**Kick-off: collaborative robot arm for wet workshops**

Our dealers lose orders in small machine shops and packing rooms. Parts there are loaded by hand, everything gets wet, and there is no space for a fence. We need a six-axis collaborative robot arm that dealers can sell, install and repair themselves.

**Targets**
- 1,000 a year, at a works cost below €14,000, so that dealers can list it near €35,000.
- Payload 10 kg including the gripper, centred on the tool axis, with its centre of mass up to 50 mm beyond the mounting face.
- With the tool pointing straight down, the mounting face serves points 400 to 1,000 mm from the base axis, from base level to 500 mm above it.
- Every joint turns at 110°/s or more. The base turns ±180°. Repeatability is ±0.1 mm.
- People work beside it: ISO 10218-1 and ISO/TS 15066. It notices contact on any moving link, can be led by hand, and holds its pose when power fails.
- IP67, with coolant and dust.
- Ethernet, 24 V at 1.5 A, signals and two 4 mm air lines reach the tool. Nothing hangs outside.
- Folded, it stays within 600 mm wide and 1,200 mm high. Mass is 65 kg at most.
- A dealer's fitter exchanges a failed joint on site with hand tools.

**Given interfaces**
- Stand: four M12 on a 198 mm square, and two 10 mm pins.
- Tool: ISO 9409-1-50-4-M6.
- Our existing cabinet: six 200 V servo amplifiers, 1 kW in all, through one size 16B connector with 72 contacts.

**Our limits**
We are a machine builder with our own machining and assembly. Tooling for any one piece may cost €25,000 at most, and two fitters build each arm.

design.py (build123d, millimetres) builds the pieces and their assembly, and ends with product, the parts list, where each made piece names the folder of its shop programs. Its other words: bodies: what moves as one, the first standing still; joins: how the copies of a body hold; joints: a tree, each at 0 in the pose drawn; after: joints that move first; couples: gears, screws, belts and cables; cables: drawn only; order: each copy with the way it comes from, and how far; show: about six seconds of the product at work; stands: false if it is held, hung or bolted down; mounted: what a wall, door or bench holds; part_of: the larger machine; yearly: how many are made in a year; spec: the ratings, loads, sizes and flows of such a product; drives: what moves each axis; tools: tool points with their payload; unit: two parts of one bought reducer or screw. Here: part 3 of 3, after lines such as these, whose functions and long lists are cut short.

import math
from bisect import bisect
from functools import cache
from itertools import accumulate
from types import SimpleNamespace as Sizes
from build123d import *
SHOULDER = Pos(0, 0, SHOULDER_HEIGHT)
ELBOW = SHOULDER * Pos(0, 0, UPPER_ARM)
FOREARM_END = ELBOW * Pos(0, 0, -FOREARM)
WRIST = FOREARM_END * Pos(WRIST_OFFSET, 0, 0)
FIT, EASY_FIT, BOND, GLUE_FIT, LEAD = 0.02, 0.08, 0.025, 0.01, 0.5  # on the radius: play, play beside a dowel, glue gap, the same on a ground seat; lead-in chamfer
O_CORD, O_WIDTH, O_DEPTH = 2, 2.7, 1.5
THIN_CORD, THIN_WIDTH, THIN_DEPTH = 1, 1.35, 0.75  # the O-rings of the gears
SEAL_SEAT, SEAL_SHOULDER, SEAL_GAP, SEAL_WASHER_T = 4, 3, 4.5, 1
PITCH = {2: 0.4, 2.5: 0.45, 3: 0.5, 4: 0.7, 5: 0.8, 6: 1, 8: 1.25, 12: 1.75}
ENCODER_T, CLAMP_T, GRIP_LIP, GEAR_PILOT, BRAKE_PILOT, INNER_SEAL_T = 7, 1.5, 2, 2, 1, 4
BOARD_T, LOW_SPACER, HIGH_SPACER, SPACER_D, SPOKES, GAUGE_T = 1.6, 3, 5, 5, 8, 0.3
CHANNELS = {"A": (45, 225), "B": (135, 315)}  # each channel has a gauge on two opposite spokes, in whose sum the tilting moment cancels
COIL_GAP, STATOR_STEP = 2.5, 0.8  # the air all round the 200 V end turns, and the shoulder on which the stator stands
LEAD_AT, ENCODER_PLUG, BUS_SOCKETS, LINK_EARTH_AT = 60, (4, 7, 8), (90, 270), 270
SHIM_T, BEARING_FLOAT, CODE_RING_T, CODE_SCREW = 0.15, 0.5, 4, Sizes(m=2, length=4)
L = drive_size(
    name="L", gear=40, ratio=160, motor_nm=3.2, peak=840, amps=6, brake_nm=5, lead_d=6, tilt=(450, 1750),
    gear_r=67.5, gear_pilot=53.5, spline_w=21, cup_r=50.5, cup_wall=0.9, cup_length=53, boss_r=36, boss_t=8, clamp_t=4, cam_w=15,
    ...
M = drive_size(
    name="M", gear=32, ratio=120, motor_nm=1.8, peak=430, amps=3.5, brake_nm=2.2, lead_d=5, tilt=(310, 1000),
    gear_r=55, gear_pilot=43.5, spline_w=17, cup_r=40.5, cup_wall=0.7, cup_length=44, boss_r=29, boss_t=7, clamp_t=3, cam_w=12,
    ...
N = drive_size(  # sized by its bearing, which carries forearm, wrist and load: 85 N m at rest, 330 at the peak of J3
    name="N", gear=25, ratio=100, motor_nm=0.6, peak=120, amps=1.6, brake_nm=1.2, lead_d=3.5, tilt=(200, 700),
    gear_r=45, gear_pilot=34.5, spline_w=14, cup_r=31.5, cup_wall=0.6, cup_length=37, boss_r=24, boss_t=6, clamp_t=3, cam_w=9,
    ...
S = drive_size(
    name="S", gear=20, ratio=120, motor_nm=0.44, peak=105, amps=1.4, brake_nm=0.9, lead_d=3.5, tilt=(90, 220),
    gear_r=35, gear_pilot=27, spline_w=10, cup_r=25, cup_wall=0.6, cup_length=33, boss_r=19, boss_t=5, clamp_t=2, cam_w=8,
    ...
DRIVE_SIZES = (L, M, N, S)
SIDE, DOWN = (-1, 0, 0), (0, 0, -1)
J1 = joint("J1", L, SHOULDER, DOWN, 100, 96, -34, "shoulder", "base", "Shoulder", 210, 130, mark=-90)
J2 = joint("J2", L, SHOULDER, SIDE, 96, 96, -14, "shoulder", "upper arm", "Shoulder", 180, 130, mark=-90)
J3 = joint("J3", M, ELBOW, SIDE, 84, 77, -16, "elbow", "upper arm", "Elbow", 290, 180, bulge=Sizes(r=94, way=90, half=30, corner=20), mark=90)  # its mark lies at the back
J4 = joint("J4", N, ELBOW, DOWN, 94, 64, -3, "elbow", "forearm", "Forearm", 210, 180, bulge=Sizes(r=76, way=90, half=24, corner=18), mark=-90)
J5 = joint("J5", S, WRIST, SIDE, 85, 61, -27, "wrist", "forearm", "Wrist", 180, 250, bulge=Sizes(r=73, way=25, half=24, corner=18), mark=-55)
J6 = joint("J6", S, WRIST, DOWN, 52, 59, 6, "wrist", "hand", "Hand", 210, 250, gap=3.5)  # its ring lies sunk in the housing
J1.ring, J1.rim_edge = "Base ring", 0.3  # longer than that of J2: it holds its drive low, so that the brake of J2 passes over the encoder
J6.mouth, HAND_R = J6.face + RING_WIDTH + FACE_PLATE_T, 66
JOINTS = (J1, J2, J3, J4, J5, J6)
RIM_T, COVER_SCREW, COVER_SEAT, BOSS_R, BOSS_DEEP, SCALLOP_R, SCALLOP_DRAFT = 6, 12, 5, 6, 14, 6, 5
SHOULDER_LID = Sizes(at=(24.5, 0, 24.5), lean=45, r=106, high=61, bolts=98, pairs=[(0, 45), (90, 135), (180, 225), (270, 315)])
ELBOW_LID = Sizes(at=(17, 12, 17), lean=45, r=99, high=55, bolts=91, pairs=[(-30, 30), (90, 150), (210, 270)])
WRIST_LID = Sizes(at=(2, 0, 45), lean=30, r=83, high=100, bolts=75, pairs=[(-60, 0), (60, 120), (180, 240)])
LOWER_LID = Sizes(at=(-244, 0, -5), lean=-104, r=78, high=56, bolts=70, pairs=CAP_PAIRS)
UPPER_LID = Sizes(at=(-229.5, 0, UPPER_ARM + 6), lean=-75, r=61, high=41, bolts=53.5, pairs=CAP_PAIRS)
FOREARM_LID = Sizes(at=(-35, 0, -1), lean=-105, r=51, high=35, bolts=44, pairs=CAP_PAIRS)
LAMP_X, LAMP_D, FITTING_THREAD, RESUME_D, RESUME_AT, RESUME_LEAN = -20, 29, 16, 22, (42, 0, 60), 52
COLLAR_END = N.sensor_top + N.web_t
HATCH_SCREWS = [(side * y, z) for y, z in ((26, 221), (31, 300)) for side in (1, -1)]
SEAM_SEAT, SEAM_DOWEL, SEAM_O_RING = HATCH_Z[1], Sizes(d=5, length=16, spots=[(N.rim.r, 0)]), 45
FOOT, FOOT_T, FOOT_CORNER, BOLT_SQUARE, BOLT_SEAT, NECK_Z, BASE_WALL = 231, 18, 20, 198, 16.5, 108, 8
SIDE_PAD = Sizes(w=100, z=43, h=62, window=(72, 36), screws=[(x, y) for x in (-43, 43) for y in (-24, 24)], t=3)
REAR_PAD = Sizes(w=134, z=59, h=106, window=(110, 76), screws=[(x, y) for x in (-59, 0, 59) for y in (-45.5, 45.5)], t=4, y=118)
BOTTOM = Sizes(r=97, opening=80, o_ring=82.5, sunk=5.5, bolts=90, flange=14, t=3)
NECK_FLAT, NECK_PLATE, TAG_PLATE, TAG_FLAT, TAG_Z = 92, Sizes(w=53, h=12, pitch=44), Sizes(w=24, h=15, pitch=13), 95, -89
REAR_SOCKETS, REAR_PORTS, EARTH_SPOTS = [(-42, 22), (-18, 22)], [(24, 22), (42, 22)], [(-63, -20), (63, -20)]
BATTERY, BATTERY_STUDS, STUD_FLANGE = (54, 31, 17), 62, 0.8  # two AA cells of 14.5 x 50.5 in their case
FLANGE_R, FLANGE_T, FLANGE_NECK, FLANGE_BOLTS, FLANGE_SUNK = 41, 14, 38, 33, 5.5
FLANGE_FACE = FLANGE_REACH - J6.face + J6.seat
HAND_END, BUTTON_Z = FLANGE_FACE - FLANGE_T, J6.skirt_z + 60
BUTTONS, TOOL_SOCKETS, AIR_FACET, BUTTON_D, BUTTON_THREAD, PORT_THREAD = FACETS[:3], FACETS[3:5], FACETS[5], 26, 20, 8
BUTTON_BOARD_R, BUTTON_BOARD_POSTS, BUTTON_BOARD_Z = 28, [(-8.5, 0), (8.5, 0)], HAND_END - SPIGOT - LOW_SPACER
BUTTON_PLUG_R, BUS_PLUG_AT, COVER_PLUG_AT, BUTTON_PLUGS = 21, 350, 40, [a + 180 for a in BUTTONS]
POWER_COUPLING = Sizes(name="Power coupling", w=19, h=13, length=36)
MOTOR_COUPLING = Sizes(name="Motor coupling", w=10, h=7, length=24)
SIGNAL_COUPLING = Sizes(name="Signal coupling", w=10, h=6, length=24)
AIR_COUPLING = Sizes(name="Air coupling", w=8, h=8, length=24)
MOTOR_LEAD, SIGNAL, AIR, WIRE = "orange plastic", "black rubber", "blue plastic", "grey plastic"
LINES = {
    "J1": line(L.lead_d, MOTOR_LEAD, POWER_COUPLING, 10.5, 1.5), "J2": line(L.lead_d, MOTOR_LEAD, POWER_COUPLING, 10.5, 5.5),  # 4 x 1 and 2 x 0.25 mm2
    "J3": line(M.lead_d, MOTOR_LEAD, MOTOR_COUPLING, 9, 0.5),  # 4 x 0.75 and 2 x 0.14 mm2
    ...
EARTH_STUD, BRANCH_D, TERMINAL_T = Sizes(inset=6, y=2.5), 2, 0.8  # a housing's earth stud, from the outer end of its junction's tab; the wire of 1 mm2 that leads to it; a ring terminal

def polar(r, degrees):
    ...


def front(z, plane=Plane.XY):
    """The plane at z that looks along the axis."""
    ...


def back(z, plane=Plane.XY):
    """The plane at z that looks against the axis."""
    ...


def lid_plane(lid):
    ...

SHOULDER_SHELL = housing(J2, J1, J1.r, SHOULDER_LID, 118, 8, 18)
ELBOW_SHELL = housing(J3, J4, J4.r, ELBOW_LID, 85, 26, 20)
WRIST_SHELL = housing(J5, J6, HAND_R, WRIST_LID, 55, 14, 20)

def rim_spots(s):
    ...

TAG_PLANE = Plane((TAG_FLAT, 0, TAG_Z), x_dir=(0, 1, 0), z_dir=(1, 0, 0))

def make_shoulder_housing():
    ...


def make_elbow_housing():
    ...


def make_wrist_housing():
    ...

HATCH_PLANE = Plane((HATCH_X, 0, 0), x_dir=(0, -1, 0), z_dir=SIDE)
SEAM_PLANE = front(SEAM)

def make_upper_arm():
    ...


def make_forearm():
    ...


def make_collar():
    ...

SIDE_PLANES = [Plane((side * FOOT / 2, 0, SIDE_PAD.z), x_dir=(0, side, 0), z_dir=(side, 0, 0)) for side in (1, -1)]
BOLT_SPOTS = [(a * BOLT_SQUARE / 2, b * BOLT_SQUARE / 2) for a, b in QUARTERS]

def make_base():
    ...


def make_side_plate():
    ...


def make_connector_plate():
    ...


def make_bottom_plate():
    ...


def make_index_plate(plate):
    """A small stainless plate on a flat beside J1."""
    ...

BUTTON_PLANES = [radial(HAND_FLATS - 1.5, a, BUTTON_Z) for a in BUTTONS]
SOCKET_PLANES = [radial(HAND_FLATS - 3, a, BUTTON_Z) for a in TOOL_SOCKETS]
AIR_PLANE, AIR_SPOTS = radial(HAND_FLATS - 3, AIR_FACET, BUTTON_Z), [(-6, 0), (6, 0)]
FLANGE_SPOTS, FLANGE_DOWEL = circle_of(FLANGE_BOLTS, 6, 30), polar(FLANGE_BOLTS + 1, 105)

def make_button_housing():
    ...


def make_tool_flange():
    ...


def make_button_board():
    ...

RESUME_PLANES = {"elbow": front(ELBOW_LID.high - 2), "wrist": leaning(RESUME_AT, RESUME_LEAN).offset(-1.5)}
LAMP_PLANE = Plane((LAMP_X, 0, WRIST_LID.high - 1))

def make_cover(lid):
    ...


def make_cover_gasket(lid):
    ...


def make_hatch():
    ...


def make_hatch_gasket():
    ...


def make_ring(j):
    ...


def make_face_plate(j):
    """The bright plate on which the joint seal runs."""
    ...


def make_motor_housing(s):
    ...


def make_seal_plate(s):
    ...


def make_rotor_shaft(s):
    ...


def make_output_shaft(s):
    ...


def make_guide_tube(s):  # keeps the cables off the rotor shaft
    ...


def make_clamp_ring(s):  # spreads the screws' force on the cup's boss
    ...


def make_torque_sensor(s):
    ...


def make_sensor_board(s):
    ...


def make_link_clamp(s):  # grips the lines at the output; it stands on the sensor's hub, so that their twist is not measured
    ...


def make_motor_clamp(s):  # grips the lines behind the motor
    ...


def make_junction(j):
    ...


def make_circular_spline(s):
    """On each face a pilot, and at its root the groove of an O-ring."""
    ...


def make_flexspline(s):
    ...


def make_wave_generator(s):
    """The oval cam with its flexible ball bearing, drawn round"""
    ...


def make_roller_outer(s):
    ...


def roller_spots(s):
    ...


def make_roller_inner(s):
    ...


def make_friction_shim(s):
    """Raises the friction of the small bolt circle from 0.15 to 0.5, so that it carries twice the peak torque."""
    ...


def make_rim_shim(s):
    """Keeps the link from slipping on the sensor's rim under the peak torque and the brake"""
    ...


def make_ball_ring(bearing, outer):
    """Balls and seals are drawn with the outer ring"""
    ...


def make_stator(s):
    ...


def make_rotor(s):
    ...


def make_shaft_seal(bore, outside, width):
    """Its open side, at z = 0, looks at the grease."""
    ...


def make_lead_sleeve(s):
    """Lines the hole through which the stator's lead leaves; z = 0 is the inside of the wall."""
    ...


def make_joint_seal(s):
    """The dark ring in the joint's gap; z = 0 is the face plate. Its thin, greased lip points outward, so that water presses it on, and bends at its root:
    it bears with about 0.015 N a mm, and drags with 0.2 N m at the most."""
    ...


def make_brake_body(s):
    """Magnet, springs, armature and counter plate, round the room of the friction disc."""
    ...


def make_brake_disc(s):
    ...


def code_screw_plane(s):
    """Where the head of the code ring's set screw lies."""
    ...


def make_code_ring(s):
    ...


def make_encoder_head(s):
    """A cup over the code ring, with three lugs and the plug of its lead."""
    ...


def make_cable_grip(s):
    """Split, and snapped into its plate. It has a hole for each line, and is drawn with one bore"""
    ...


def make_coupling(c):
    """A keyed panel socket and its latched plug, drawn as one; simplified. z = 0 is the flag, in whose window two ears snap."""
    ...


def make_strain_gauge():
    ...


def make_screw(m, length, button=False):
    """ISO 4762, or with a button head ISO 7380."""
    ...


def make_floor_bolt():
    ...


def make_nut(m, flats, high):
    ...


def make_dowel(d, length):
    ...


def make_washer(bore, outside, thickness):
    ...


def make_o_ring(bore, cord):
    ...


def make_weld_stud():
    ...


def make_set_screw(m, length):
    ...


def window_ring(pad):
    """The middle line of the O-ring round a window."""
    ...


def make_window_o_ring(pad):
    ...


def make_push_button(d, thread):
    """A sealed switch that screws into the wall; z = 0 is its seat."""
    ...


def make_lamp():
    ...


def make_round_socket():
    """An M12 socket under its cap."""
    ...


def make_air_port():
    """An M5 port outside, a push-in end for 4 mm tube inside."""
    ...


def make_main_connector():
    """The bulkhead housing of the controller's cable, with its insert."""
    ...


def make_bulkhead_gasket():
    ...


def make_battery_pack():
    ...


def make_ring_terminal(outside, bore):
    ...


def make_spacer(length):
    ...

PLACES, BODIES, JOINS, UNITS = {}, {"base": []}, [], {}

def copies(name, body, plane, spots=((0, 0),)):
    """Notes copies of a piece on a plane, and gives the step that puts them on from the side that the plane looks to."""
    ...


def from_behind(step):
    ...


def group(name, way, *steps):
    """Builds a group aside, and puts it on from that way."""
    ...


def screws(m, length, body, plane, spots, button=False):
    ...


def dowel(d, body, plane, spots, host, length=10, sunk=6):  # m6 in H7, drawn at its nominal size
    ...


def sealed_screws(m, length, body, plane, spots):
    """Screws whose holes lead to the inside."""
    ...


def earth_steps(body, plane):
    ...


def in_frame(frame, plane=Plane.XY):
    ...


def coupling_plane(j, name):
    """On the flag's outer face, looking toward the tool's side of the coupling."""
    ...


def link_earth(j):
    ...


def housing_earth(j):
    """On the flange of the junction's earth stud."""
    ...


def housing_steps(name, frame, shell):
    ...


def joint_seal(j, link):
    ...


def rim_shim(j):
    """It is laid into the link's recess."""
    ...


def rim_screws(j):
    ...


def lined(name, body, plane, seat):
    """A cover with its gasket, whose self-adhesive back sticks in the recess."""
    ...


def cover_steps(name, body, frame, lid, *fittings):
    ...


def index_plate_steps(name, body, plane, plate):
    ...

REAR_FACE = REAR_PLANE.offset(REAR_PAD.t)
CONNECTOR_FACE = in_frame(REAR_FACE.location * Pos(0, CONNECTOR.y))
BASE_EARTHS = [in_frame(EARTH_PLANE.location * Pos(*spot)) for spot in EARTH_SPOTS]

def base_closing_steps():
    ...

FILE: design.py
def hand_steps():
    p, out = in_frame(J6.frame), lambda plane: in_frame(J6.frame, plane)
    housing, flange, board = copies("Button housing", "hand", p), copies("Tool flange", "hand", p), back(BUTTON_BOARD_Z, p)
    return [
        *group("button housing", p.z_dir, housing, joint_seal(J6, housing), dowel(S.dowel, "hand", p.offset(HAND_END), [FLANGE_DOWEL], housing)), rim_screws(J6),
        *[copies("Teaching button", "hand", out(plane)) for plane in BUTTON_PLANES], *[copies("M12 socket", "hand", out(plane)) for plane in SOCKET_PLANES],
        copies("Air port", "hand", out(AIR_PLANE), AIR_SPOTS),
        *group("tool flange", p.z_dir, flange, from_behind(copies("Flange O-ring", "hand", p.offset(HAND_END + 0.6))), copies("Low spacer", "hand", board.offset(-LOW_SPACER), BUTTON_BOARD_POSTS),
               copies("Button board", "hand", board), screws(3, 10, "hand", board.offset(BOARD_T), BUTTON_BOARD_POSTS)),
        *sealed_screws(4, 16, "hand", p.offset(FLANGE_FACE - FLANGE_SUNK), FLANGE_SPOTS)]


def seam_screw_steps():
    """The one under the hatch comes in from the side. The others come in through the window."""
    heads, (under_hatch, *inside), free = in_frame(FOREARM_END, back(SEAM_SEAT)), rim_spots(N), N.rim.length + 2
    steps = [{"put": step["put"], "path": [[0, 0, -free], [-160, 0, 0]]} for step in sealed_screws(N.rim.m, N.rim.length, "forearm", heads, [under_hatch])]
    return steps + [{"put": screws(N.rim.m, N.rim.length, "forearm", heads, [(x, y)])["put"], "path": [[0, 0, -free], [round(-x, 1), round(y, 1), -20], [-160, 0, 0]]} for x, y in inside]


def forearm_steps():
    """The elbow with all that hangs on it."""
    elbow, collar, forearm = housing_steps("Elbow housing", ELBOW, ELBOW_SHELL), copies("Collar", "forearm", in_frame(J4.frame)), copies("Forearm", "forearm", in_frame(FOREARM_END))
    hatch = in_frame(FOREARM_END, HATCH_PLANE)
    return [
        *elbow, *group("collar", DOWN, collar, joint_seal(J4, collar)), copies("Seam O-ring", "forearm", in_frame(J4.frame).offset(COLLAR_END - O_DEPTH / 2)),
        *group("forearm", DOWN, forearm, joint_seal(J5, forearm),
               dowel(SEAM_DOWEL.d, "forearm", in_frame(FOREARM_END, SEAM_PLANE), SEAM_DOWEL.spots, forearm, SEAM_DOWEL.length, SEAM_DOWEL.length / 2)), *seam_screw_steps(),
        *group("wrist", (1, 0, 0), *housing_steps("Wrist housing", WRIST, WRIST_SHELL), *hand_steps()), rim_screws(J5), *earth_steps("forearm", link_earth(J5)),
        *cover_steps("Wrist cover", "wrist", WRIST, WRIST_LID, ("Lamp", LAMP_PLANE), ("Resume button", RESUME_PLANES["wrist"])),
        *cover_steps("Forearm cap", "forearm", FOREARM_END, FOREARM_LID),
        *group("hatch", SIDE, *lined("Hatch", "forearm", in_frame(FOREARM_END), hatch)), screws(4, COVER_SCREW, "forearm", hatch.offset(COVER_SEAT), HATCH_SCREWS)]


def robot_steps():
    base, arm = copies("Base", "base", Plane.XY), copies("Upper arm", "upper arm", in_frame(SHOULDER))
    shoulder = housing_steps("Shoulder housing", SHOULDER, SHOULDER_SHELL) + index_plate_steps("Tag plate", "shoulder", in_frame(SHOULDER, TAG_PLANE), TAG_PLATE)
    return [
        base, joint_seal(J1, base), rim_shim(J1), *group("shoulder", (0, 0, 1), *shoulder), rim_screws(J1), *base_closing_steps(),
        *[{"put": copies(name, "base", front(z), [(x, y)])["put"], "path": [[0, 0, 50], [x, y, 0]]} for x, y in BOLT_SPOTS for name, z in (("Washer M12", BOLT_SEAT), ("Floor bolt", BOLT_SEAT + 2.5))],
        *group("upper arm", SIDE, arm, joint_seal(J2, arm), rim_shim(J2), joint_seal(J3, arm), rim_shim(J3)), rim_screws(J2), *earth_steps("upper arm", link_earth(J2)),
        *cover_steps("Shoulder cover", "shoulder", SHOULDER, SHOULDER_LID),
        *group("elbow", (1, 0, 0), *forearm_steps()), rim_screws(J3), *earth_steps("upper arm", link_earth(J3)),
        *cover_steps("Elbow cover", "elbow", ELBOW, ELBOW_LID, ("Resume button", RESUME_PLANES["elbow"])),
        *cover_steps("Lower cap", "upper arm", SHOULDER, LOWER_LID), *cover_steps("Upper cap", "upper arm", SHOULDER, UPPER_LID)]


ORDER = robot_steps()


def placed(name, piece):
    return [place * piece for place in PLACES[name]]


# ================================================================ the harness
def cable(d, finish, *corners):
    """A cable through corners (body, point), each rounded as widely as its legs allow."""
    bodies, points = [body for body, _ in corners], [Vector(point) for _, point in corners]
    legs = [b - a for a, b in zip(points, points[1:])]
    ways = [leg.normalized() for leg in legs]
    bends = [0] + [math.tan(math.radians(a.get_angle(b)) / 2) for a, b in zip(ways, ways[1:])] + [0]
    through = [(bodies[0], points[0], ways[0])]
    for k in range(1, len(legs)):
        cut = 0 if bends[k] < 0.001 else bends[k] * min(12 * d, legs[k - 1].length / (bends[k - 1] + bends[k]), legs[k].length / (bends[k] + bends[k + 1]))
        through += [(bodies[k], points[k] - ways[k - 1] * cut, ways[k - 1]), (bodies[k], points[k] + ways[k] * cut, ways[k])]
    through.append((bodies[-1], points[-1], ways[-1]))
    kept = through[:1] + [b for a, b in zip(through, through[1:]) if (b[1] - a[1]).length > 0.05]
    return {"d": d, "finish": finish, "through": [[body, [round(c, 2) for c in point], [round(c, 4) for c in way]] for body, point, way in kept]}


def two_wires(apart, *corners):
    """A red and a black wire side by side."""
    return [cable(1.2, finish, *[(body, point + Vector(apart) * side) for body, point in corners]) for finish, side in (("red plastic", 0.65), ("black plastic", -0.65))]


def laid(name, *corners):
    return cable(LINES[name].d, LINES[name].finish, *corners)


def in_drive(j, r, degrees, z):
    return (j.frame * Pos(*polar(r, degrees), z)).position


def link_grip(j):
    return j.link, in_drive(j, 0, 0, j.size.link_clamp_z + CLAMP_T + GRIP_LIP)


def motor_grip(j):
    return j.housing, in_drive(j, 0, 0, j.size.encoder_z - CLAMP_T - GRIP_LIP)


def at(body, frame, x=0, y=0, z=0):
    return body, (frame * Pos(x, y, z)).position


def moved(corner, way):
    return corner[0], corner[1] + way


# The middle of the bundle. It is gripped at both ends of each drive, so that no twist and no pull reaches a plug, and lies in a braided sleeve along the links.
# Between its grips the cores have 5 % of slack, and wind round each other as the joint turns: the outermost needs 4 % at J3, and 1.2 % at J6.
# They are drawn straight there, and where lines lie over each other in the open, they are drawn crossing
BASE_BEND, SHOULDER_BEND, ELBOW_BEND = ("base", Vector(0, 0, 19)), at("shoulder", SHOULDER), at("elbow", ELBOW)
ARM_BENDS = [at("upper arm", SHOULDER, -237), at("upper arm", SHOULDER, -226, 0, 110), at("upper arm", ELBOW, -215)]
FOREARM_BENDS = [at("forearm", FOREARM_END, 0, 0, 220), at("forearm", FOREARM_END, -21, 0, 60), at("forearm", FOREARM_END, -43.5)]
TRUNK = [BASE_BEND, link_grip(J1), motor_grip(J1), SHOULDER_BEND, motor_grip(J2), link_grip(J2), *ARM_BENDS, link_grip(J3), motor_grip(J3), ELBOW_BEND, motor_grip(J4), link_grip(J4),
         *FOREARM_BENDS, link_grip(J5), motor_grip(J5), at("wrist", WRIST, -30), at("wrist", WRIST, -30, 0, 40), at("wrist", WRIST, 0, 0, 40), motor_grip(J6), link_grip(J6)]
UPRIGHT = {j.housing: j for j in JOINTS if j.way == DOWN}  # the drives that carry the junctions
FAN_OUT, LEAD_OUT, LOOP_R, LOOP_Z = 34, 44, 34, BUTTON_Z + 11  # how far beside the flags the lines and the leads turn, and where the loops lie in the hand


def lane(place, first, last):
    """The corners of a line that keeps its place in the bundle."""
    u, v = polar(*place)
    sides = [Vector(0, 1, 0).cross((b - a).normalized()) for (_, a), (_, b) in zip(TRUNK, TRUNK[1:])]
    mitres = [(a + b) / (1 + a.dot(b)) for a, b in zip(sides[:1] + sides, sides + sides[-1:])]
    corners = [(body, point + mitre * u + Vector(0, v, 0)) for (body, point), mitre in zip(TRUNK, mitres)]
    return corners[TRUNK.index(first):TRUNK.index(last) + 1]


def bend_room(d):
    return 3.2 * d + 1


def coupling_end(j, name, side, out):
    """The straight into a line's coupling in the housing of that drive, from at least so far out. Side -1 looks to the base, side 1 to the tool."""
    body, end = at(j.housing, coupling_plane(UPRIGHT[j.housing], name).location, 0, 0, side * LINES[name].coupling.length / 2)
    return (body, Vector(end.X, side * max(side * end.Y + bend_room(LINES[name].d), out), end.Z)), (body, end)


def to_coupling(j, name, side, *start):
    """On from the corners "start": out to the side, across, and back into the coupling."""
    last, room = start[-1][1], bend_room(LINES[name].d)
    turn, end = coupling_end(j, name, side, max(side * last.Y + 2 * room, FAN_OUT))
    across = Vector(last.X, turn[1].Y, last.Z) - turn[1]
    return [*start, moved(turn, across.normalized() * max(across.length, 2 * room)), turn, end]


def behind_motor(j, name, side):
    """From a drive's grip to a coupling."""
    grip = lane(LINES[name].lane, motor_grip(j), motor_grip(j))[0]
    return to_coupling(j, name, side, grip, moved(grip, -Vector(j.way) * bend_room(LINES[name].d)))


def leaving(body, plane, behind, straight, spot=(0, 0)):
    """The end of a cable behind a fitting."""
    return [at(body, plane.location, *spot, -deep) for deep in (behind + straight, behind)]


def from_connector(spot, straight=17, slope=14):
    """From a contact of the main connector, down under the base's web."""
    start = leaving("base", CONNECTOR_FACE, 8, straight, spot)[::-1]
    return [*start, ("base", Vector(start[1][1].X, start[1][1].Y - slope, BASE_BEND[1].Z))]


def from_fitting(spot, behind):
    """From the upper row of the rear plate, down under the base's web."""
    start = leaving("base", REAR_FACE, behind, 14, spot)[::-1]
    return [*start, ("base", Vector(start[1][1].X, start[1][1].Y, BASE_BEND[1].Z))]


def board_socket(j, degrees):
    """The straight into a bus socket of a sensor board."""
    s = j.size
    return [(j.link, in_drive(j, s.bus_r, degrees, z)) for z in (s.link_clamp_z + CLAMP_T + GRIP_LIP + bend_room(LINES["sensors"].d) + 2, s.board_z + BOARD_T)]


def to_button_board(start, degrees):
    """From one angle round the hand to a plug at another: long enough to lift the flange by 60 and reach the plug."""
    turn = (degrees - start) % 360
    loop = [("hand", in_drive(J6, LOOP_R, start + turn * k / 5, LOOP_Z)) for k in range(1, 5)]
    return [*loop, *[("hand", in_drive(J6, BUTTON_PLUG_R, degrees, z)) for z in (BUTTON_Z, BUTTON_BOARD_Z - BOARD_T)]]


CONTACTS = {"J1": (-33, -6), "J2": (-33, 5), "J3": (-24, -6), "J4": (-24, 5), "J5": (-16, -6), "J6": (-16, 5), "earth": (-5, -6),
            "shoulder encoders": (16, -6), "elbow encoders": (24, -6), "wrist encoders": (32, -6), "sensors": (16, 5)}
REAR_FITTINGS = {"Ethernet": (REAR_SOCKETS[0], 11), "tool": (REAR_SOCKETS[1], 11), "air 1": (REAR_PORTS[0], 12), "air 2": (REAR_PORTS[1], 12)}  # the spot, and how far the fitting reaches behind its seat
HAND_FITTINGS = {"Ethernet": (SOCKET_PLANES[0], (0, 0), 11), "tool": (SOCKET_PLANES[1], (0, 0), 11), "air 1": (AIR_PLANE, AIR_SPOTS[0], 12), "air 2": (AIR_PLANE, AIR_SPOTS[1], 12)}


def out_of_drive(j, name, side):
    """From a coupling through a drive, to just past the grip at its output."""
    grip = lane(LINES[name].lane, link_grip(j), link_grip(j))[0]
    return [*behind_motor(j, name, side)[::-1], grip, moved(grip, Vector(j.way) * (bend_room(LINES[name].d) + 2))]


def main_lines():
    """The harness has four parts, in base, upper arm, forearm and hand. Each is made and tested aside, and its plugs pass the bores one after the other."""
    parted = lambda j: [name for name in UPRIGHT[j.housing].junction.slots if name != "sensors"]
    from_rear = lambda name: from_fitting(*REAR_FITTINGS[name]) if name in REAR_FITTINGS else from_connector(CONTACTS[name])
    return [
        *[laid(name, *from_rear(name), *lane(LINES[name].lane, BASE_BEND, link_grip(J1)), *behind_motor(J1, name, -1)) for name in parted(J1)],
        *[laid(name, *behind_motor(out, name, 1)[::-1], *lane(LINES[name].lane, link_grip(out), link_grip(into)), *behind_motor(into, name, -1))
          for out, into in ((J2, J3), (J4, J5)) for name in parted(into) if name in parted(out)],
        *[laid(name, *out_of_drive(J6, name, 1), *leaving("hand", in_frame(J6.frame, plane), behind, 7, spot)) for name, (plane, spot, behind) in HAND_FITTINGS.items()],
        laid("cover", *out_of_drive(J6, "cover", 1), *to_button_board(COVER_PLUG_AT - 190, COVER_PLUG_AT))]


def sensor_bus():
    """Through each drive to the nearer socket of its sensor board, and from the other socket along the link to the next board."""
    name, beside = "sensors", (11.5, 270)
    sockets = lambda j: BUS_SOCKETS[::-1] if j.way == DOWN else BUS_SOCKETS
    near, far = lambda j: board_socket(j, sockets(j)[0]), lambda j: board_socket(j, sockets(j)[1])
    below = lambda corner, down: moved(lane(beside, corner, corner)[0], Vector(0, 0, -down))
    return [laid(name, *corners) for corners in (
        *[[*out_of_drive(j, name, side), *near(j)] for j, side in zip(JOINTS, (-1, 1) * 3)],
        [*from_connector(CONTACTS[name]), moved(BASE_BEND, Vector(-22, 0, 8)), *far(J1)],
        [*far(J2)[::-1], below(ARM_BENDS[1], 0), below(ARM_BENDS[2], 70), *far(J3)],
        [*far(J4)[::-1], below(link_grip(J4), 50), *lane(beside, *FOREARM_BENDS[:2]), *far(J5)],
        [*far(J6)[::-1], *to_button_board(sockets(J6)[1], BUS_PLUG_AT)])]


def drive_leads(j):
    """Stator and brake to the motor's coupling, the encoder to that of its housing, and the gauges to their board."""
    s, turning = j.size, lambda *spot: (j.link, in_drive(j, *spot))

    def lead(d, finish, name, r, z, beside=0):
        start = [(j.housing, in_drive(j, r, LEAD_AT + j.motor_turn + beside, z)) for z in (z, min(z, s.encoder_z) - 2.2 * d)]
        turn, end = coupling_end(j, name, 1, LEAD_OUT)
        halfway = (start[1][1] - turn[1]) * 0.6
        return cable(d, finish, *start, moved(turn, Vector(halfway.X, 0, halfway.Z)), turn, end)
    return [
        lead(s.lead_d, MOTOR_LEAD, j.name, s.lead_r, s.back_wall + COIL_GAP), lead(1.5, WIRE, j.name, s.brake_r - 3, s.brake_z, 25),
        lead(2.5, WIRE, f"{j.housing} encoders", s.plug_r, s.encoder_z - ENCODER_PLUG[2]),
        *[cable(1, WIRE, turning(s.spoke_r - 2, a, s.sensor_top - LEAD + GAUGE_T), turning(s.spoke_r - 2, a, s.board_z)) for pair in CHANNELS.values() for a in pair]]


def small_wires():
    """Of lamp, buttons and batteries."""
    def from_cover(j, frame, lid, plane, behind, name, side):
        start = leaving(j.housing, in_frame(frame * lid_plane(lid).location, plane), behind, 5)[::-1]
        return two_wires((1, 0, 0), *to_coupling(j, name, side, *start))
    return [
        *from_cover(J6, WRIST, WRIST_LID, LAMP_PLANE, 14, "cover", -1), *from_cover(J6, WRIST, WRIST_LID, RESUME_PLANES["wrist"], 13, "cover", -1),
        *from_cover(J4, ELBOW, ELBOW_LID, RESUME_PLANES["elbow"], 13, "elbow encoders", 1),
        *[wire for plane, a, plug in zip(BUTTON_PLANES, BUTTONS, BUTTON_PLUGS) for wire in two_wires((0.7, 0, 0.7), *leaving("hand", in_frame(J6.frame, plane), 13, 6)[::-1], *to_button_board(a, plug))],
        *[wire for x, plane in zip((24, 32), SIDE_PLANES) for wire in two_wires((0.7, 0, 0.7), *from_connector((x, 5)), *leaving("base", plane, BATTERY[2], 20, (0, -12)))]]


def earth_wires():
    """From the main connector to the base, on to the upper arm, and on to the forearm. Each has terminals of its own, which pass the bores.
    In each housing a branch of the thickest motor line's earth core leads from its coupling to the stud."""
    lug, way = lambda body, plane, high=12: [at(body, plane.location, 0, -6.5, z) for z in (TERMINAL_T, high)], LINES["earth"].lane
    branches = [cable(BRANCH_D, LINES["earth"].finish, *lug(j.housing, housing_earth(UPRIGHT[j.housing])), *coupling_end(j, j.name, -1, FAN_OUT)) for j in (J1, J3, J5)]
    return [laid("earth", *corners) for corners in (
        [*lug("base", BASE_EARTHS[0], 20), *from_connector(CONTACTS["earth"])[::-1]],
        [*lug("base", BASE_EARTHS[1], 20), *lane(way, BASE_BEND, ARM_BENDS[0]), *lug("upper arm", link_earth(J2), 24)[::-1]],
        [*lug("upper arm", link_earth(J3), 27), *lane(way, ARM_BENDS[2], FOREARM_BENDS[1]), *lug("forearm", link_earth(J5), 16)[::-1]])] + branches


if __name__ == "__main__":
    assembly = Compound(children=[
        *placed("Base", make_base()),  # Base
        *placed("Shoulder housing", make_shoulder_housing()),  # Shoulder housing
        *placed("Upper arm", make_upper_arm()),  # Upper arm
        *placed("Elbow housing", make_elbow_housing()),  # Elbow housing
        *placed("Collar", make_collar()),  # Collar
        *placed("Forearm", make_forearm()),  # Forearm
        *placed("Wrist housing", make_wrist_housing()),  # Wrist housing
        *placed("Button housing", make_button_housing()),  # Button housing
        *placed("Tool flange", make_tool_flange()),  # Tool flange
        *placed("Shoulder cover", make_cover(SHOULDER_LID)),  # Shoulder cover
        *placed("Shoulder cover gasket", make_cover_gasket(SHOULDER_LID)),  # Shoulder cover gasket
        *placed("Elbow cover", make_cover(ELBOW_LID)),  # Elbow cover
        *placed("Elbow cover gasket", make_cover_gasket(ELBOW_LID)),  # Elbow cover gasket
        *placed("Wrist cover", make_cover(WRIST_LID)),  # Wrist cover
        *placed("Wrist cover gasket", make_cover_gasket(WRIST_LID)),  # Wrist cover gasket
        *placed("Lower cap", make_cover(LOWER_LID)),  # Lower cap
        *placed("Lower cap gasket", make_cover_gasket(LOWER_LID)),  # Lower cap gasket
        *placed("Upper cap", make_cover(UPPER_LID)),  # Upper cap
        *placed("Upper cap gasket", make_cover_gasket(UPPER_LID)),  # Upper cap gasket
        *placed("Forearm cap", make_cover(FOREARM_LID)),  # Forearm cap
        *placed("Forearm cap gasket", make_cover_gasket(FOREARM_LID)),  # Forearm cap gasket
        *placed("Hatch", make_hatch()),  # Hatch
        *placed("Hatch gasket", make_hatch_gasket()),  # Hatch gasket
        *placed("Side plate", make_side_plate()),  # Side plate
        *placed("Connector plate", make_connector_plate()),  # Connector plate
        *placed("Bottom plate", make_bottom_plate()),  # Bottom plate
        *placed("Neck plate", make_index_plate(NECK_PLATE)),  # Neck plate
        *placed("Tag plate", make_index_plate(TAG_PLATE)),  # Tag plate
        *placed("Button board", make_button_board()),  # Button board
        *placed("Base ring", make_ring(J1)),  # Base ring
        *placed("Shoulder ring", make_ring(J2)),  # Shoulder ring
        *placed("Shoulder face plate", make_face_plate(J1)),  # Shoulder face plate
        *placed("Elbow ring", make_ring(J3)),  # Elbow ring
        *placed("Elbow face plate", make_face_plate(J3)),  # Elbow face plate
        *placed("Forearm ring", make_ring(J4)),  # Forearm ring
        *placed("Forearm face plate", make_face_plate(J4)),  # Forearm face plate
        *placed("Wrist ring", make_ring(J5)),  # Wrist ring
        *placed("Wrist face plate", make_face_plate(J5)),  # Wrist face plate
        *placed("Hand ring", make_ring(J6)),  # Hand ring
        *placed("Hand face plate", make_face_plate(J6)),  # Hand face plate
        *placed("Motor housing L", make_motor_housing(L)),  # Motor housing L
        *placed("Motor housing M", make_motor_housing(M)),  # Motor housing M
        *placed("Motor housing N", make_motor_housing(N)),  # Motor housing N
        *placed("Motor housing S", make_motor_housing(S)),  # Motor housing S
        *placed("Seal plate L", make_seal_plate(L)),  # Seal plate L
        *placed("Seal plate M", make_seal_plate(M)),  # Seal plate M
        *placed("Seal plate N", make_seal_plate(N)),  # Seal plate N
        *placed("Seal plate S", make_seal_plate(S)),  # Seal plate S
        *placed("Rotor shaft L", make_rotor_shaft(L)),  # Rotor shaft L
        *placed("Rotor shaft M", make_rotor_shaft(M)),  # Rotor shaft M
        *placed("Rotor shaft N", make_rotor_shaft(N)),  # Rotor shaft N
        *placed("Rotor shaft S", make_rotor_shaft(S)),  # Rotor shaft S
        *placed("Output shaft L", make_output_shaft(L)),  # Output shaft L
        *placed("Output shaft M", make_output_shaft(M)),  # Output shaft M
        *placed("Output shaft N", make_output_shaft(N)),  # Output shaft N
        *placed("Output shaft S", make_output_shaft(S)),  # Output shaft S
        *placed("Guide tube L", make_guide_tube(L)),  # Guide tube L
        *placed("Guide tube M", make_guide_tube(M)),  # Guide tube M
        *placed("Guide tube N", make_guide_tube(N)),  # Guide tube N
        *placed("Guide tube S", make_guide_tube(S)),  # Guide tube S
        *placed("Clamp ring L", make_clamp_ring(L)),  # Clamp ring L
        *placed("Clamp ring M", make_clamp_ring(M)),  # Clamp ring M
        *placed("Clamp ring N", make_clamp_ring(N)),  # Clamp ring N
        *placed("Clamp ring S", make_clamp_ring(S)),  # Clamp ring S
        *placed("Torque sensor L", make_torque_sensor(L)),  # Torque sensor L
        *placed("Torque sensor M", make_torque_sensor(M)),  # Torque sensor M
        *placed("Torque sensor N", make_torque_sensor(N)),  # Torque sensor N
        *placed("Torque sensor S", make_torque_sensor(S)),  # Torque sensor S
        *placed("Sensor board L", make_sensor_board(L)),  # Sensor board L
        *placed("Sensor board M", make_sensor_board(M)),  # Sensor board M
        *placed("Sensor board N", make_sensor_board(N)),  # Sensor board N
        *placed("Sensor board S", make_sensor_board(S)),  # Sensor board S
        *placed("Link clamp L", make_link_clamp(L)),  # Link clamp L
        *placed("Link clamp M", make_link_clamp(M)),  # Link clamp M
        *placed("Link clamp N", make_link_clamp(N)),  # Link clamp N
        *placed("Link clamp S", make_link_clamp(S)),  # Link clamp S
        *placed("Motor clamp L", make_motor_clamp(L)),  # Motor clamp L
        *placed("Motor clamp M", make_motor_clamp(M)),  # Motor clamp M
        *placed("Motor clamp S", make_motor_clamp(S)),  # Motor clamp S
        *placed("Shoulder junction", make_junction(J1)),  # Shoulder junction
        *placed("Elbow junction", make_junction(J4)),  # Elbow junction
        *placed("Wrist junction", make_junction(J6)),  # Wrist junction
        *placed("Circular spline L", make_circular_spline(L)),  # Circular spline L
        *placed("Circular spline M", make_circular_spline(M)),  # Circular spline M
        *placed("Circular spline N", make_circular_spline(N)),  # Circular spline N
        *placed("Circular spline S", make_circular_spline(S)),  # Circular spline S
        *placed("Flexspline L", make_flexspline(L)),  # Flexspline L
        *placed("Flexspline M", make_flexspline(M)),  # Flexspline M
        *placed("Flexspline N", make_flexspline(N)),  # Flexspline N
        *placed("Flexspline S", make_flexspline(S)),  # Flexspline S
        *placed("Wave generator L", make_wave_generator(L)),  # Wave generator L
        *placed("Wave generator M", make_wave_generator(M)),  # Wave generator M
        *placed("Wave generator N", make_wave_generator(N)),  # Wave generator N
        *placed("Wave generator S", make_wave_generator(S)),  # Wave generator S
        *placed("Roller bearing outer L", make_roller_outer(L)),  # Roller bearing outer L
        *placed("Roller bearing outer M", make_roller_outer(M)),  # Roller bearing outer M
        *placed("Roller bearing outer N", make_roller_outer(N)),  # Roller bearing outer N
        *placed("Roller bearing outer S", make_roller_outer(S)),  # Roller bearing outer S
        *placed("Roller bearing inner L", make_roller_inner(L)),  # Roller bearing inner L
        *placed("Roller bearing inner M", make_roller_inner(M)),  # Roller bearing inner M
        *placed("Roller bearing inner N", make_roller_inner(N)),  # Roller bearing inner N
        *placed("Roller bearing inner S", make_roller_inner(S)),  # Roller bearing inner S
        *placed("Stator L", make_stator(L)),  # Stator L
        *placed("Stator M", make_stator(M)),  # Stator M
        *placed("Stator N", make_stator(N)),  # Stator N
        *placed("Stator S", make_stator(S)),  # Stator S
        *placed("Rotor L", make_rotor(L)),  # Rotor L
        *placed("Rotor M", make_rotor(M)),  # Rotor M
        *placed("Rotor N", make_rotor(N)),  # Rotor N
        *placed("Rotor S", make_rotor(S)),  # Rotor S
        *placed("Brake L", make_brake_body(L)),  # Brake L
        *placed("Brake M", make_brake_body(M)),  # Brake M
        *placed("Brake N", make_brake_body(N)),  # Brake N
        *placed("Brake S", make_brake_body(S)),  # Brake S
        *placed("Brake disc L", make_brake_disc(L)),  # Brake disc L
        *placed("Brake disc M", make_brake_disc(M)),  # Brake disc M
        *placed("Brake disc N", make_brake_disc(N)),  # Brake disc N
        *placed("Brake disc S", make_brake_disc(S)),  # Brake disc S
        *placed("Code ring L", make_code_ring(L)),  # Code ring L
        *placed("Code ring M", make_code_ring(M)),  # Code ring M
        *placed("Code ring N", make_code_ring(N)),  # Code ring N
        *placed("Code ring S", make_code_ring(S)),  # Code ring S
        *placed("Encoder L", make_encoder_head(L)),  # Encoder L
        *placed("Encoder M", make_encoder_head(M)),  # Encoder M
        *placed("Encoder N", make_encoder_head(N)),  # Encoder N
        *placed("Encoder S", make_encoder_head(S)),  # Encoder S

        *placed("Shaft seal L", make_shaft_seal(*L.seal)),  # Shaft seal L
        *placed("Shaft seal M", make_shaft_seal(*M.seal)),  # Shaft seal M
        *placed("Shaft seal N", make_shaft_seal(*N.seal)),  # Shaft seal N
        *placed("Shaft seal S", make_shaft_seal(*S.seal)),  # Shaft seal S
        *placed("Inner seal L", make_shaft_seal(*L.inner_seal)),  # Inner seal L
        *placed("Inner seal M", make_shaft_seal(*M.inner_seal)),  # Inner seal M
        *placed("Inner seal N", make_shaft_seal(*N.inner_seal)),  # Inner seal N
        *placed("Inner seal S", make_shaft_seal(*S.inner_seal)),  # Inner seal S
        *placed("Joint seal L", make_joint_seal(L)),  # Joint seal L
        *placed("Joint seal M", make_joint_seal(M)),  # Joint seal M
        *placed("Joint seal N", make_joint_seal(N)),  # Joint seal N
        *placed("Joint seal S", make_joint_seal(S)),  # Joint seal S
        *placed("O-ring L", make_o_ring(2 * L.register_r, O_CORD)),  # O-ring L
        *placed("O-ring M", make_o_ring(2 * M.register_r, O_CORD)),  # O-ring M
        *placed("O-ring N", make_o_ring(2 * N.register_r, O_CORD)),  # O-ring N
        *placed("O-ring S", make_o_ring(2 * S.register_r, O_CORD)),  # O-ring S
        *placed("Gear O-ring L", make_o_ring(2 * L.gear_pilot, THIN_CORD)),  # Gear O-ring L
        *placed("Gear O-ring M", make_o_ring(2 * M.gear_pilot, THIN_CORD)),  # Gear O-ring M
        *placed("Gear O-ring N", make_o_ring(2 * N.gear_pilot, THIN_CORD)),  # Gear O-ring N
        *placed("Gear O-ring S", make_o_ring(2 * S.gear_pilot, THIN_CORD)),  # Gear O-ring S
        *placed("Shaft O-ring L", make_o_ring(2 * L.pilot_r, THIN_CORD)),  # Shaft O-ring L
        *placed("Shaft O-ring M", make_o_ring(2 * M.pilot_r, THIN_CORD)),  # Shaft O-ring M
        *placed("Shaft O-ring N", make_o_ring(2 * N.pilot_r, THIN_CORD)),  # Shaft O-ring N
        *placed("Shaft O-ring S", make_o_ring(2 * S.pilot_r, THIN_CORD)),  # Shaft O-ring S
        *placed("Cable grip L", make_cable_grip(L)),  # Cable grip L
        *placed("Cable grip M", make_cable_grip(M)),  # Cable grip M
        *placed("Cable grip N", make_cable_grip(N)),  # Cable grip N
        *placed("Cable grip S", make_cable_grip(S)),  # Cable grip S
        *placed("Lead sleeve L", make_lead_sleeve(L)),  # Lead sleeve L
        *placed("Lead sleeve M", make_lead_sleeve(M)),  # Lead sleeve M
        *placed("Lead sleeve N", make_lead_sleeve(N)),  # Lead sleeve N
        *placed("Lead sleeve S", make_lead_sleeve(S)),  # Lead sleeve S
        *placed("Friction shim L", make_friction_shim(L)),  # Friction shim L
        *placed("Friction shim M", make_friction_shim(M)),  # Friction shim M
        *placed("Friction shim N", make_friction_shim(N)),  # Friction shim N
        *placed("Friction shim S", make_friction_shim(S)),  # Friction shim S
        *placed("Rim shim L", make_rim_shim(L)),  # Rim shim L
        *placed("Rim shim M", make_rim_shim(M)),  # Rim shim M
        *placed("Bearing 6709 outer", make_ball_ring(L.rear, True)),  # Bearing 6709 outer
        *placed("Bearing 6709 inner", make_ball_ring(L.rear, False)),  # Bearing 6709 inner
        *placed("Bearing 6707 outer", make_ball_ring(L.front, True)),  # Bearing 6707 outer
        *placed("Bearing 6707 inner", make_ball_ring(L.front, False)),  # Bearing 6707 inner
        *placed("Bearing 6706 outer", make_ball_ring(M.front, True)),  # Bearing 6706 outer
        *placed("Bearing 6706 inner", make_ball_ring(M.front, False)),  # Bearing 6706 inner
        *placed("Bearing 6705 outer", make_ball_ring(S.rear, True)),  # Bearing 6705 outer
        *placed("Bearing 6705 inner", make_ball_ring(S.rear, False)),  # Bearing 6705 inner
        *placed("Bearing ET2520 outer", make_ball_ring(S.front, True)),  # Bearing ET2520 outer
        *placed("Bearing ET2520 inner", make_ball_ring(S.front, False)),  # Bearing ET2520 inner
        *placed("Power coupling", make_coupling(POWER_COUPLING)),  # Power coupling
        *placed("Motor coupling", make_coupling(MOTOR_COUPLING)),  # Motor coupling
        *placed("Signal coupling", make_coupling(SIGNAL_COUPLING)),  # Signal coupling
        *placed("Air coupling", make_coupling(AIR_COUPLING)),  # Air coupling
        *placed("Strain gauge", make_strain_gauge()),  # Strain gauge
        *placed("Low spacer", make_spacer(LOW_SPACER)),  # Low spacer
        *placed("High spacer", make_spacer(HIGH_SPACER)),  # High spacer
        *placed("Teaching button", make_push_button(BUTTON_D, BUTTON_THREAD)),  # Teaching button
        *placed("Resume button", make_push_button(RESUME_D, FITTING_THREAD)),  # Resume button
        *placed("Lamp", make_lamp()),  # Lamp
        *placed("M12 socket", make_round_socket()),  # M12 socket
        *placed("Air port", make_air_port()),  # Air port
        *placed("Main connector", make_main_connector()),  # Main connector
        *placed("Battery pack", make_battery_pack()),  # Battery pack
        *placed("Ring terminal", make_ring_terminal(8, 4.3)),  # Ring terminal
        *placed("Ring terminal M3", make_ring_terminal(6, 3.2)),  # Ring terminal M3
        *placed("Flange O-ring", make_o_ring(2 * FLANGE_NECK, 1.5)),  # Flange O-ring
        *placed("Seam O-ring", make_o_ring(2 * SEAM_O_RING, O_CORD)),  # Seam O-ring
        *placed("Bottom O-ring", make_o_ring(2 * BOTTOM.o_ring, O_CORD)),  # Bottom O-ring
        *placed("Side O-ring", make_window_o_ring(SIDE_PAD)),  # Side O-ring
        *placed("Rear O-ring", make_window_o_ring(REAR_PAD)),  # Rear O-ring
        *placed("Bulkhead gasket", make_bulkhead_gasket()),  # Bulkhead gasket
        *placed("Seal washer M4", make_washer(4.1, 7.2, SEAL_WASHER_T)),  # Seal washer M4
        *placed("Seal washer M6", make_washer(6.7, 10, SEAL_WASHER_T)),  # Seal washer M6
        *placed("Weld stud", make_weld_stud()),  # Weld stud
        *placed("Nut M3", make_nut(3, 5.5, 2.4)),  # Nut M3
        *placed("Washer M12", make_washer(13, 24, 2.5)),  # Washer M12
        *placed("Button screw M3x6", make_screw(3, 6, True)),  # Button screw M3x6
        *placed("Button screw M4x10", make_screw(4, 10, True)),  # Button screw M4x10
        *placed("Dowel 3x10", make_dowel(3, 10)),  # Dowel 3x10
        *placed("Dowel 4x10", make_dowel(4, 10)),  # Dowel 4x10
        *placed("Dowel 5x10", make_dowel(5, 10)),  # Dowel 5x10
        *placed("Dowel 5x16", make_dowel(5, 16)),  # Dowel 5x16
        *placed("Set screw M2x4", make_set_screw(CODE_SCREW.m, CODE_SCREW.length)),  # Set screw M2x4
        *placed("Screw M2.5x10", make_screw(2.5, 10)),  # Screw M2.5x10
        *placed("Screw M2.5x12", make_screw(2.5, 12)),  # Screw M2.5x12
        *placed("Screw M3x10", make_screw(3, 10)),  # Screw M3x10
        *placed("Screw M3x16", make_screw(3, 16)),  # Screw M3x16
        *placed("Screw M3x25", make_screw(3, 25)),  # Screw M3x25
        *placed("Screw M3x30", make_screw(3, 30)),  # Screw M3x30
        *placed("Screw M3x50", make_screw(3, 50)),  # Screw M3x50
        *placed("Screw M4x8", make_screw(4, 8)),  # Screw M4x8
        *placed("Screw M4x10", make_screw(4, 10)),  # Screw M4x10
        *placed("Screw M4x12", make_screw(4, 12)),  # Screw M4x12
        *placed("Screw M4x16", make_screw(4, 16)),  # Screw M4x16
        *placed("Screw M4x20", make_screw(4, 20)),  # Screw M4x20
        *placed("Screw M4x60", make_screw(4, 60)),  # Screw M4x60
        *placed("Screw M5x16", make_screw(5, 16)),  # Screw M5x16
        *placed("Screw M5x70", make_screw(5, 70)),  # Screw M5x70
        *placed("Screw M6x16", make_screw(6, 16)),  # Screw M6x16
        *placed("Screw M6x20", make_screw(6, 20)),  # Screw M6x20
        *placed("Screw M6x35", make_screw(6, 35)),  # Screw M6x35
        *placed("Screw M6x80", make_screw(6, 80)),  # Screw M6x80
        *placed("Screw M8x25", make_screw(8, 25)),  # Screw M8x25
        *placed("Floor bolt", make_floor_bolt()),  # Floor bolt
    ])


# ================================================================ the product
WHITE, BLUE, CAST, BAR, STEEL, STAINLESS = "#f2f2f4 paint", "#2a62b8 paint", "aluminium A356", "aluminium 6061-T6", "alloy steel 42CrMo4", "stainless steel 304"
# The castings are heat-treated to T6 before they are machined, and the 42CrMo4 comes quenched and tempered
COVERS = ("Shoulder cover", "Elbow cover", "Wrist cover", "Lower cap", "Upper cap", "Forearm cap", "Hatch")
CASTINGS = ("Base", "Shoulder housing", "Upper arm", "Elbow housing", "Collar", "Forearm", "Wrist housing", "Button housing", *COVERS)


def made(material, finish, *names):
    return {name: {"folder": name.lower().replace(" ", "_"), "material": material, "finish": finish} for name in names}


def bought(what, material, finish, grams=None, **more):
    return {"bought": what, "material": material, "finish": finish, **({"grams": grams} if grams else {}), **more}


def male_thread(d, pitch, z0, z1):
    return [{"male": True, "d": d, "pitch": pitch, "from": [0, 0, z0], "to": [0, 0, z1]}]


def o_ring(bore, cord):
    return {"bought": f"ORING {bore:g}x{cord:g}"}


def window_o_ring(pad):
    return bought(f"O-ring {window_ring(pad).length / math.pi - O_CORD:.0f} x {O_CORD}, laid in an oblong groove", "rubber NBR", "black rubber")


def drive_pieces(s):
    g, each = s.grams, lambda *names: [f"{name} {s.name}" for name in names]
    gear, motor = f"strain wave gear set, cup type with wide bore, size {s.gear}, 1:{s.ratio}, greased for life", f"frameless servo motor {2 * s.stator_r:g} x {s.stack}, 200 V {s.amps} A {s.motor_nm} N m"
    roller, brake = f"sealed crossed roller bearing {2 * s.pilot_r:g} x {2 * s.gear_r:g} x {s.bearing_w}, for {s.tilt[0]} N m of tilt, {s.tilt[1]} static", f"spring-applied disc brake 24 V {s.brake_nm} N m"
    tapped_ring = [{"male": False, "d": s.cup.m, "pitch": PITCH[s.cup.m], "from": [x, y, s.bearing_top], "to": [x, y, s.cup_length + SHIM_T]} for x, y in roller_spots(s)]
    code_screw = code_screw_plane(s)
    tapped_hub = [{"male": False, "d": CODE_SCREW.m, "pitch": PITCH[CODE_SCREW.m], "from": list(code_screw.origin), "to": list(code_screw.offset(-CODE_SCREW.length).origin)}]
    shaft_seal = lambda size: bought("rotary shaft seal {} x {} x {}".format(*size), "rubber FKM", "black rubber", size[1] // 8)
    hard = lambda what, grams, **more: bought(what, "bearing steel 100Cr6", "steel", grams, **more)
    rubber = lambda what, grams: bought(what, "rubber NBR", "black rubber", grams)
    parts = {
        "Circular spline": hard(gear, g.spline), "Flexspline": hard(gear, g.cup), "Wave generator": hard(gear, g.cam),
        "Roller bearing outer": hard(roller, g.outer), "Roller bearing inner": hard(roller, g.inner, threads=tapped_ring),
        "Stator": bought(motor, "steel DC01", "copper", g.stator), "Rotor": bought(motor, "steel DC01", "blackened steel", g.rotor),
        "Brake": bought(brake, "mild steel S235", "zinc steel", g.brake), "Brake disc": bought(brake, "mild steel S235", "blackened steel", g.disc),
        "Code ring": bought(f"magnetic code ring, bore {2 * s.encoder_seat:g}", "stainless steel 430", "steel", s.encoder_r, threads=tapped_hub),
        "Encoder": bought(f"absolute encoder head {2 * s.encoder_r}, 20 bit, multi-turn, 24 V", BAR, "black paint", 1.5 * s.encoder_r),
        "Shaft seal": shaft_seal(s.seal), "Inner seal": shaft_seal(s.inner_seal), "Joint seal": rubber(f"axial lip seal {2 * s.lip_r}, greased", s.lip_r // 6),
        "O-ring": o_ring(2 * s.register_r, O_CORD), "Gear O-ring": o_ring(2 * s.gear_pilot, THIN_CORD), "Shaft O-ring": o_ring(2 * s.pilot_r, THIN_CORD),
        "Cable grip": rubber(f"split multi-hole strain relief grommet {2 * s.bore_r:g}", 3), "Lead sleeve": rubber(f"grommet sleeve for a lead of {s.lead_d:g}", 0.3),
        "Friction shim": bought(f"diamond-coated friction shim {SHIM_T}, size {s.gear}", "spring steel", "nickel"),
        **({"Rim shim": bought(f"diamond-coated friction shim {SHIM_T}, for a bolt circle of {2 * s.rim.r:g}", "spring steel", "nickel")} if s.rim_shim else {})}
    return {**made(BAR, "aluminium", *each("Motor housing", "Seal plate")), **made(STEEL, "blackened steel", *each("Rotor shaft", "Output shaft", "Clamp ring", "Torque sensor")),
            **made(STAINLESS, "stainless steel", *each("Guide tube", "Link clamp")), **made("FR4", "green plastic", *each("Sensor board")), **dict(zip(each(*parts), parts.values()))}


def ball_bearing(bore, outside, width, number):
    what, grams = f"thin sealed deep groove ball bearing {number}, {bore} x {outside} x {width}", (outside**2 - bore**2) * width / 210
    return {f"Bearing {number} {side}": bought(what, "bearing steel 100Cr6", "steel", round(share * grams, 1)) for side, share in (("outer", 0.67), ("inner", 0.33))}


STANDARDS = {"Screw": "ISO4762", "Set screw": "ISO4026", "Button screw": "ISO7380", "Dowel": "ISO2338", "Nut": "ISO4032", "Washer": "ISO7089"}
PIECES = {
    **made(CAST, WHITE, *CASTINGS), **made(BAR, BLUE, *[j.ring for j in JOINTS]), **made("aluminium 7075-T6", "aluminium", "Tool flange"), **made("FR4", "green plastic", "Button board"),
    **made(STAINLESS, "stainless steel", *{f"{j.piece} face plate": j for j in JOINTS}, "Side plate", "Connector plate", "Bottom plate", "Neck plate", "Tag plate"),
    **made(STAINLESS, "stainless steel", *[f"{j.housing.title()} junction" if j.way == DOWN else f"Motor clamp {j.size.name}" for j in JOINTS]),
    **made("rubber NBR", "black rubber", *[f"{name} gasket" for name in COVERS]), **{name: piece for s in DRIVE_SIZES for name, piece in drive_pieces(s).items()},
    **{name: ring for s in DRIVE_SIZES for size in (s.rear, s.front) for name, ring in ball_bearing(*size).items()},
    **{name: {"bought": f"{STANDARDS[kind]} {size}"} for name in PLACES for kind, _, size in [name.rpartition(" ")] if kind in STANDARDS},
    "Power coupling": bought("latching 6-pole panel socket and plug, 5.7 mm pitch, 600 V 23 A", "PA6-GF30 V0", "black plastic", 14),
    "Motor coupling": bought("latching 6-pole panel socket and plug, 3 mm pitch, 600 V 12 A", "PA6-GF30 V0", "black plastic", 3),
    "Signal coupling": bought("shielded latching 10-pole panel socket and plug, 60 V 1.5 A", "PA6-GF30 V0", "grey plastic", 3),
    "Air coupling": bought("snap-in panel union, push-in for 4 mm tube, 10 bar", "PBT-GF30", "blue plastic", 2),
    "Flange O-ring": o_ring(2 * FLANGE_NECK, 1.5), "Seam O-ring": o_ring(2 * SEAM_O_RING, O_CORD), "Bottom O-ring": o_ring(2 * BOTTOM.o_ring, O_CORD),
    "Side O-ring": window_o_ring(SIDE_PAD), "Rear O-ring": window_o_ring(REAR_PAD), "Bulkhead gasket": bought("flat gasket of a bulkhead housing 16B", "rubber NBR", "black rubber"),
    "Seal washer M4": bought("bonded seal washer M4, 4.1 x 7.2 x 1", STAINLESS, "stainless steel"), "Seal washer M6": bought("bonded seal washer M6, 6.7 x 10 x 1", STAINLESS, "stainless steel"),
    "Weld stud": bought("capacitor-discharge weld stud ISO 13918 PT M3 x 8", STAINLESS, "stainless steel", threads=male_thread(3, PITCH[3], STUD_FLANGE, 8)),
    "Strain gauge": bought("foil strain gauge, full shear bridge, 1000 ohm", "PET", "#c8862a plastic"),
    "Low spacer": bought(f"spacer sleeve 3.2 x {SPACER_D} x {LOW_SPACER}", BAR, "aluminium"), "High spacer": bought(f"spacer sleeve 3.2 x {SPACER_D} x {HIGH_SPACER}", BAR, "aluminium"),
    # Buttons, lamp, sockets and air ports come with a seal under their collar, which is not drawn
    "Teaching button": bought("sealed push button 24 V 0.1 A, IP67", "PBT-GF30", "#4a4d55 plastic", 9, threads=male_thread(BUTTON_THREAD, 1, 0, -8)),
    "Resume button": bought("sealed metal push button 24 V 0.1 A, IP67", STAINLESS, "stainless steel", 14, threads=male_thread(FITTING_THREAD, 1, 0, -8)),
    "Lamp": bought("LED dome lamp, green, 24 V 0.5 W, IP67", "PC", "#1e9e3c plastic", 12, threads=male_thread(FITTING_THREAD, 1, 0, -8)),
    "M12 socket": bought("M12 panel socket with cap, 8-pole, 30 V 2 A", "brass C360", "nickel", 20, threads=male_thread(FITTING_THREAD, 1, 0, -7)),
    "Air port": bought("bulkhead fitting, M5 to 4 mm tube, 10 bar", "brass C360", "nickel", 4, threads=male_thread(PORT_THREAD, 0.75, 0, -7)),
    "Main connector": bought("heavy-duty bulkhead connector 16B, 72 crimp contacts and earth, 250 V 10 A, 30 A peak, IP67", "aluminium A380", "grey paint", 290),
    "Battery pack": bought("encoder backup battery, 2 primary AA cells 3.6 V, with fuse and diode", "ABS", "black plastic", 48),
    # The floor bolts are ISO 4762 M12 x 40, and go 21 into the stand
    "Floor bolt": bought("M12 socket head anchor bolt, class 12.9, zinc flake, as far as the floor", STEEL, "zinc steel", hosted=True, threads=male_thread(12, PITCH[12], 0, -BOLT_SEAT - 2.5)),
    "Ring terminal": bought("ring terminal M4 for the earth wire, 2.5 mm2", "copper", "tin"),
    "Ring terminal M3": bought("ring terminal M3 for the earth wire, 1 mm2", "copper", "tin")}

UNFOLDED = {"J2": -180, "J4": -90}  # these two have their whole range once the elbow has opened so far

product = {
    "name": "Six-axis collaborative robot arm, 10 kg",
    "yearly": 1000,
    "pieces": PIECES,
    "bodies": BODIES,
    "joins": JOINS,  # besides, all screws are of class 12.9 (the button heads 10.9), and go in with thread-locking compound
    "joints": [{"name": j.name, "type": "hinge", "on": on, "moves": moves, "at": list(j.frame.position), "axis": [abs(c) for c in j.way], "range": [-j.turns, j.turns],
                **({"after": {"J3": UNFOLDED[j.name]}} if j.name in UNFOLDED else {})}
               for j in JOINTS for on, moves in [(j.link, j.housing) if j in (J1, J3, J5) else (j.housing, j.link)]]
    + [{"name": f"{j.name} rotor", "type": "hinge", "on": j.housing, "moves": f"{j.name} rotor", "at": list(j.frame.position), "axis": [abs(c) for c in j.way]} for j in JOINTS],
    "couples": [{"follows": f"{j.name} rotor", "drive": j.name, "ratio": j.size.ratio if j in (J1, J3, J5) else -j.size.ratio, "between": UNITS[j.name].gear, "unit": True} for j in JOINTS],
    "drives": [{"joint": j.name, "by": UNITS[j.name].motor, "rated": round(0.74 * j.size.motor_nm * j.size.ratio), "peak": j.size.peak, "speed": j.speed, "brake": True} for j in JOINTS],  # the gears pass 74 %
    "tools": [{"on": "Tool flange-1", "at": list(in_drive(J6, 0, 0, FLANGE_FACE)), "payload_kg": 10}],
    # Supplies, all from the controller's cabinet through the main connector, 69 of whose 72 contacts are used; its two-channel stop circuit cuts the first two:
    #   200 V three-phase from six servo amplifiers, 18 / 18 / 11 / 5 / 4 / 4 A peak: a line for each motor (3 phases, earth), to its coupling and on to the stator in the same size (24 contacts)
    #   24 V 3 A from six brake outputs: two more cores of each motor's line, from the coupling to the brake (12)
    #   24 V 0.3 A for the encoders: each has a shielded pair of its own to its amplifier, which reads it at 16 kHz; the two of a housing share a line, with supply and battery (21)
    #   3.6 V from the two batteries: through the main connector's insert into the encoders' lines, keeps their counts (4)
    #   24 V 0.5 A with two RS-485 pairs, one for each channel of the safety controller: through the six sensor boards, to the button board, 7 nodes read at 2 kHz (6)
    #   24 V 1.5 A and signals for the tool, and Ethernet: between the M12 sockets of the base and of the hand
    # Each sensor board has two channels that share nothing but the 24 V and its return: each has two gauges, a regulator, a converter, a controller, a clock, a transceiver and a pair.
    # The cabinet compares them, and stops the arm if they differ or one is silent. The button board reads three teaching buttons and the wrist's resume button, and drives the lamp.
    # The elbow's resume button has two cores in the line of the elbow's encoders (2). The cabinet fuses each supply; each battery has its own fuse and diode.
    # Earth: 2.5 mm2 from the main connector to the base, from there to the upper arm and from there to the forearm; each housing by a branch from the earth core of J1, J3 or J5 to the stud on its junction. Only 24 V reaches the hand.
    # The leads on the boards end in latching plugs that are not drawn
    "cables": main_lines() + sensor_bus() + [lead for j in JOINTS for lead in drive_leads(j)] + small_wires() + earth_wires(),
    "order": ORDER,  # each part of the harness is fed through as its link goes on, and plugged in before the covers
    "show": [
        {"move": {"J1": -40, "J2": 15, "J3": -95, "J5": 80}, "seconds": 1.3},
        {"move": {"J2": 42, "J3": -102, "J5": 60, "J6": -110}, "seconds": 0.9},
        {"move": {"J1": 10, "J2": 5, "J3": -100, "J4": 70, "J5": 40, "J6": 0}, "seconds": 1.1},
        {"move": {"J1": 60, "J2": 42, "J3": -102, "J4": 0, "J5": 60, "J6": 110}, "seconds": 1.2},
        {"move": {"J1": 0, "J2": 0, "J3": 0, "J5": 0, "J6": 0}, "seconds": 1.5}],
    "stands": False,
    "mounted": ["Base-1"],
    "part_of": "robot cell, into whose steel stand the four floor bolts go",
    "spec": {"grams": 58000, "size": [540, None, 1064], "volts": 200, "watts": 1000, "ip": 67, "mates": [["Tool flange-1", "PCD 50"], ["Base-1", f"holes {BOLT_SQUARE}"]]},
}
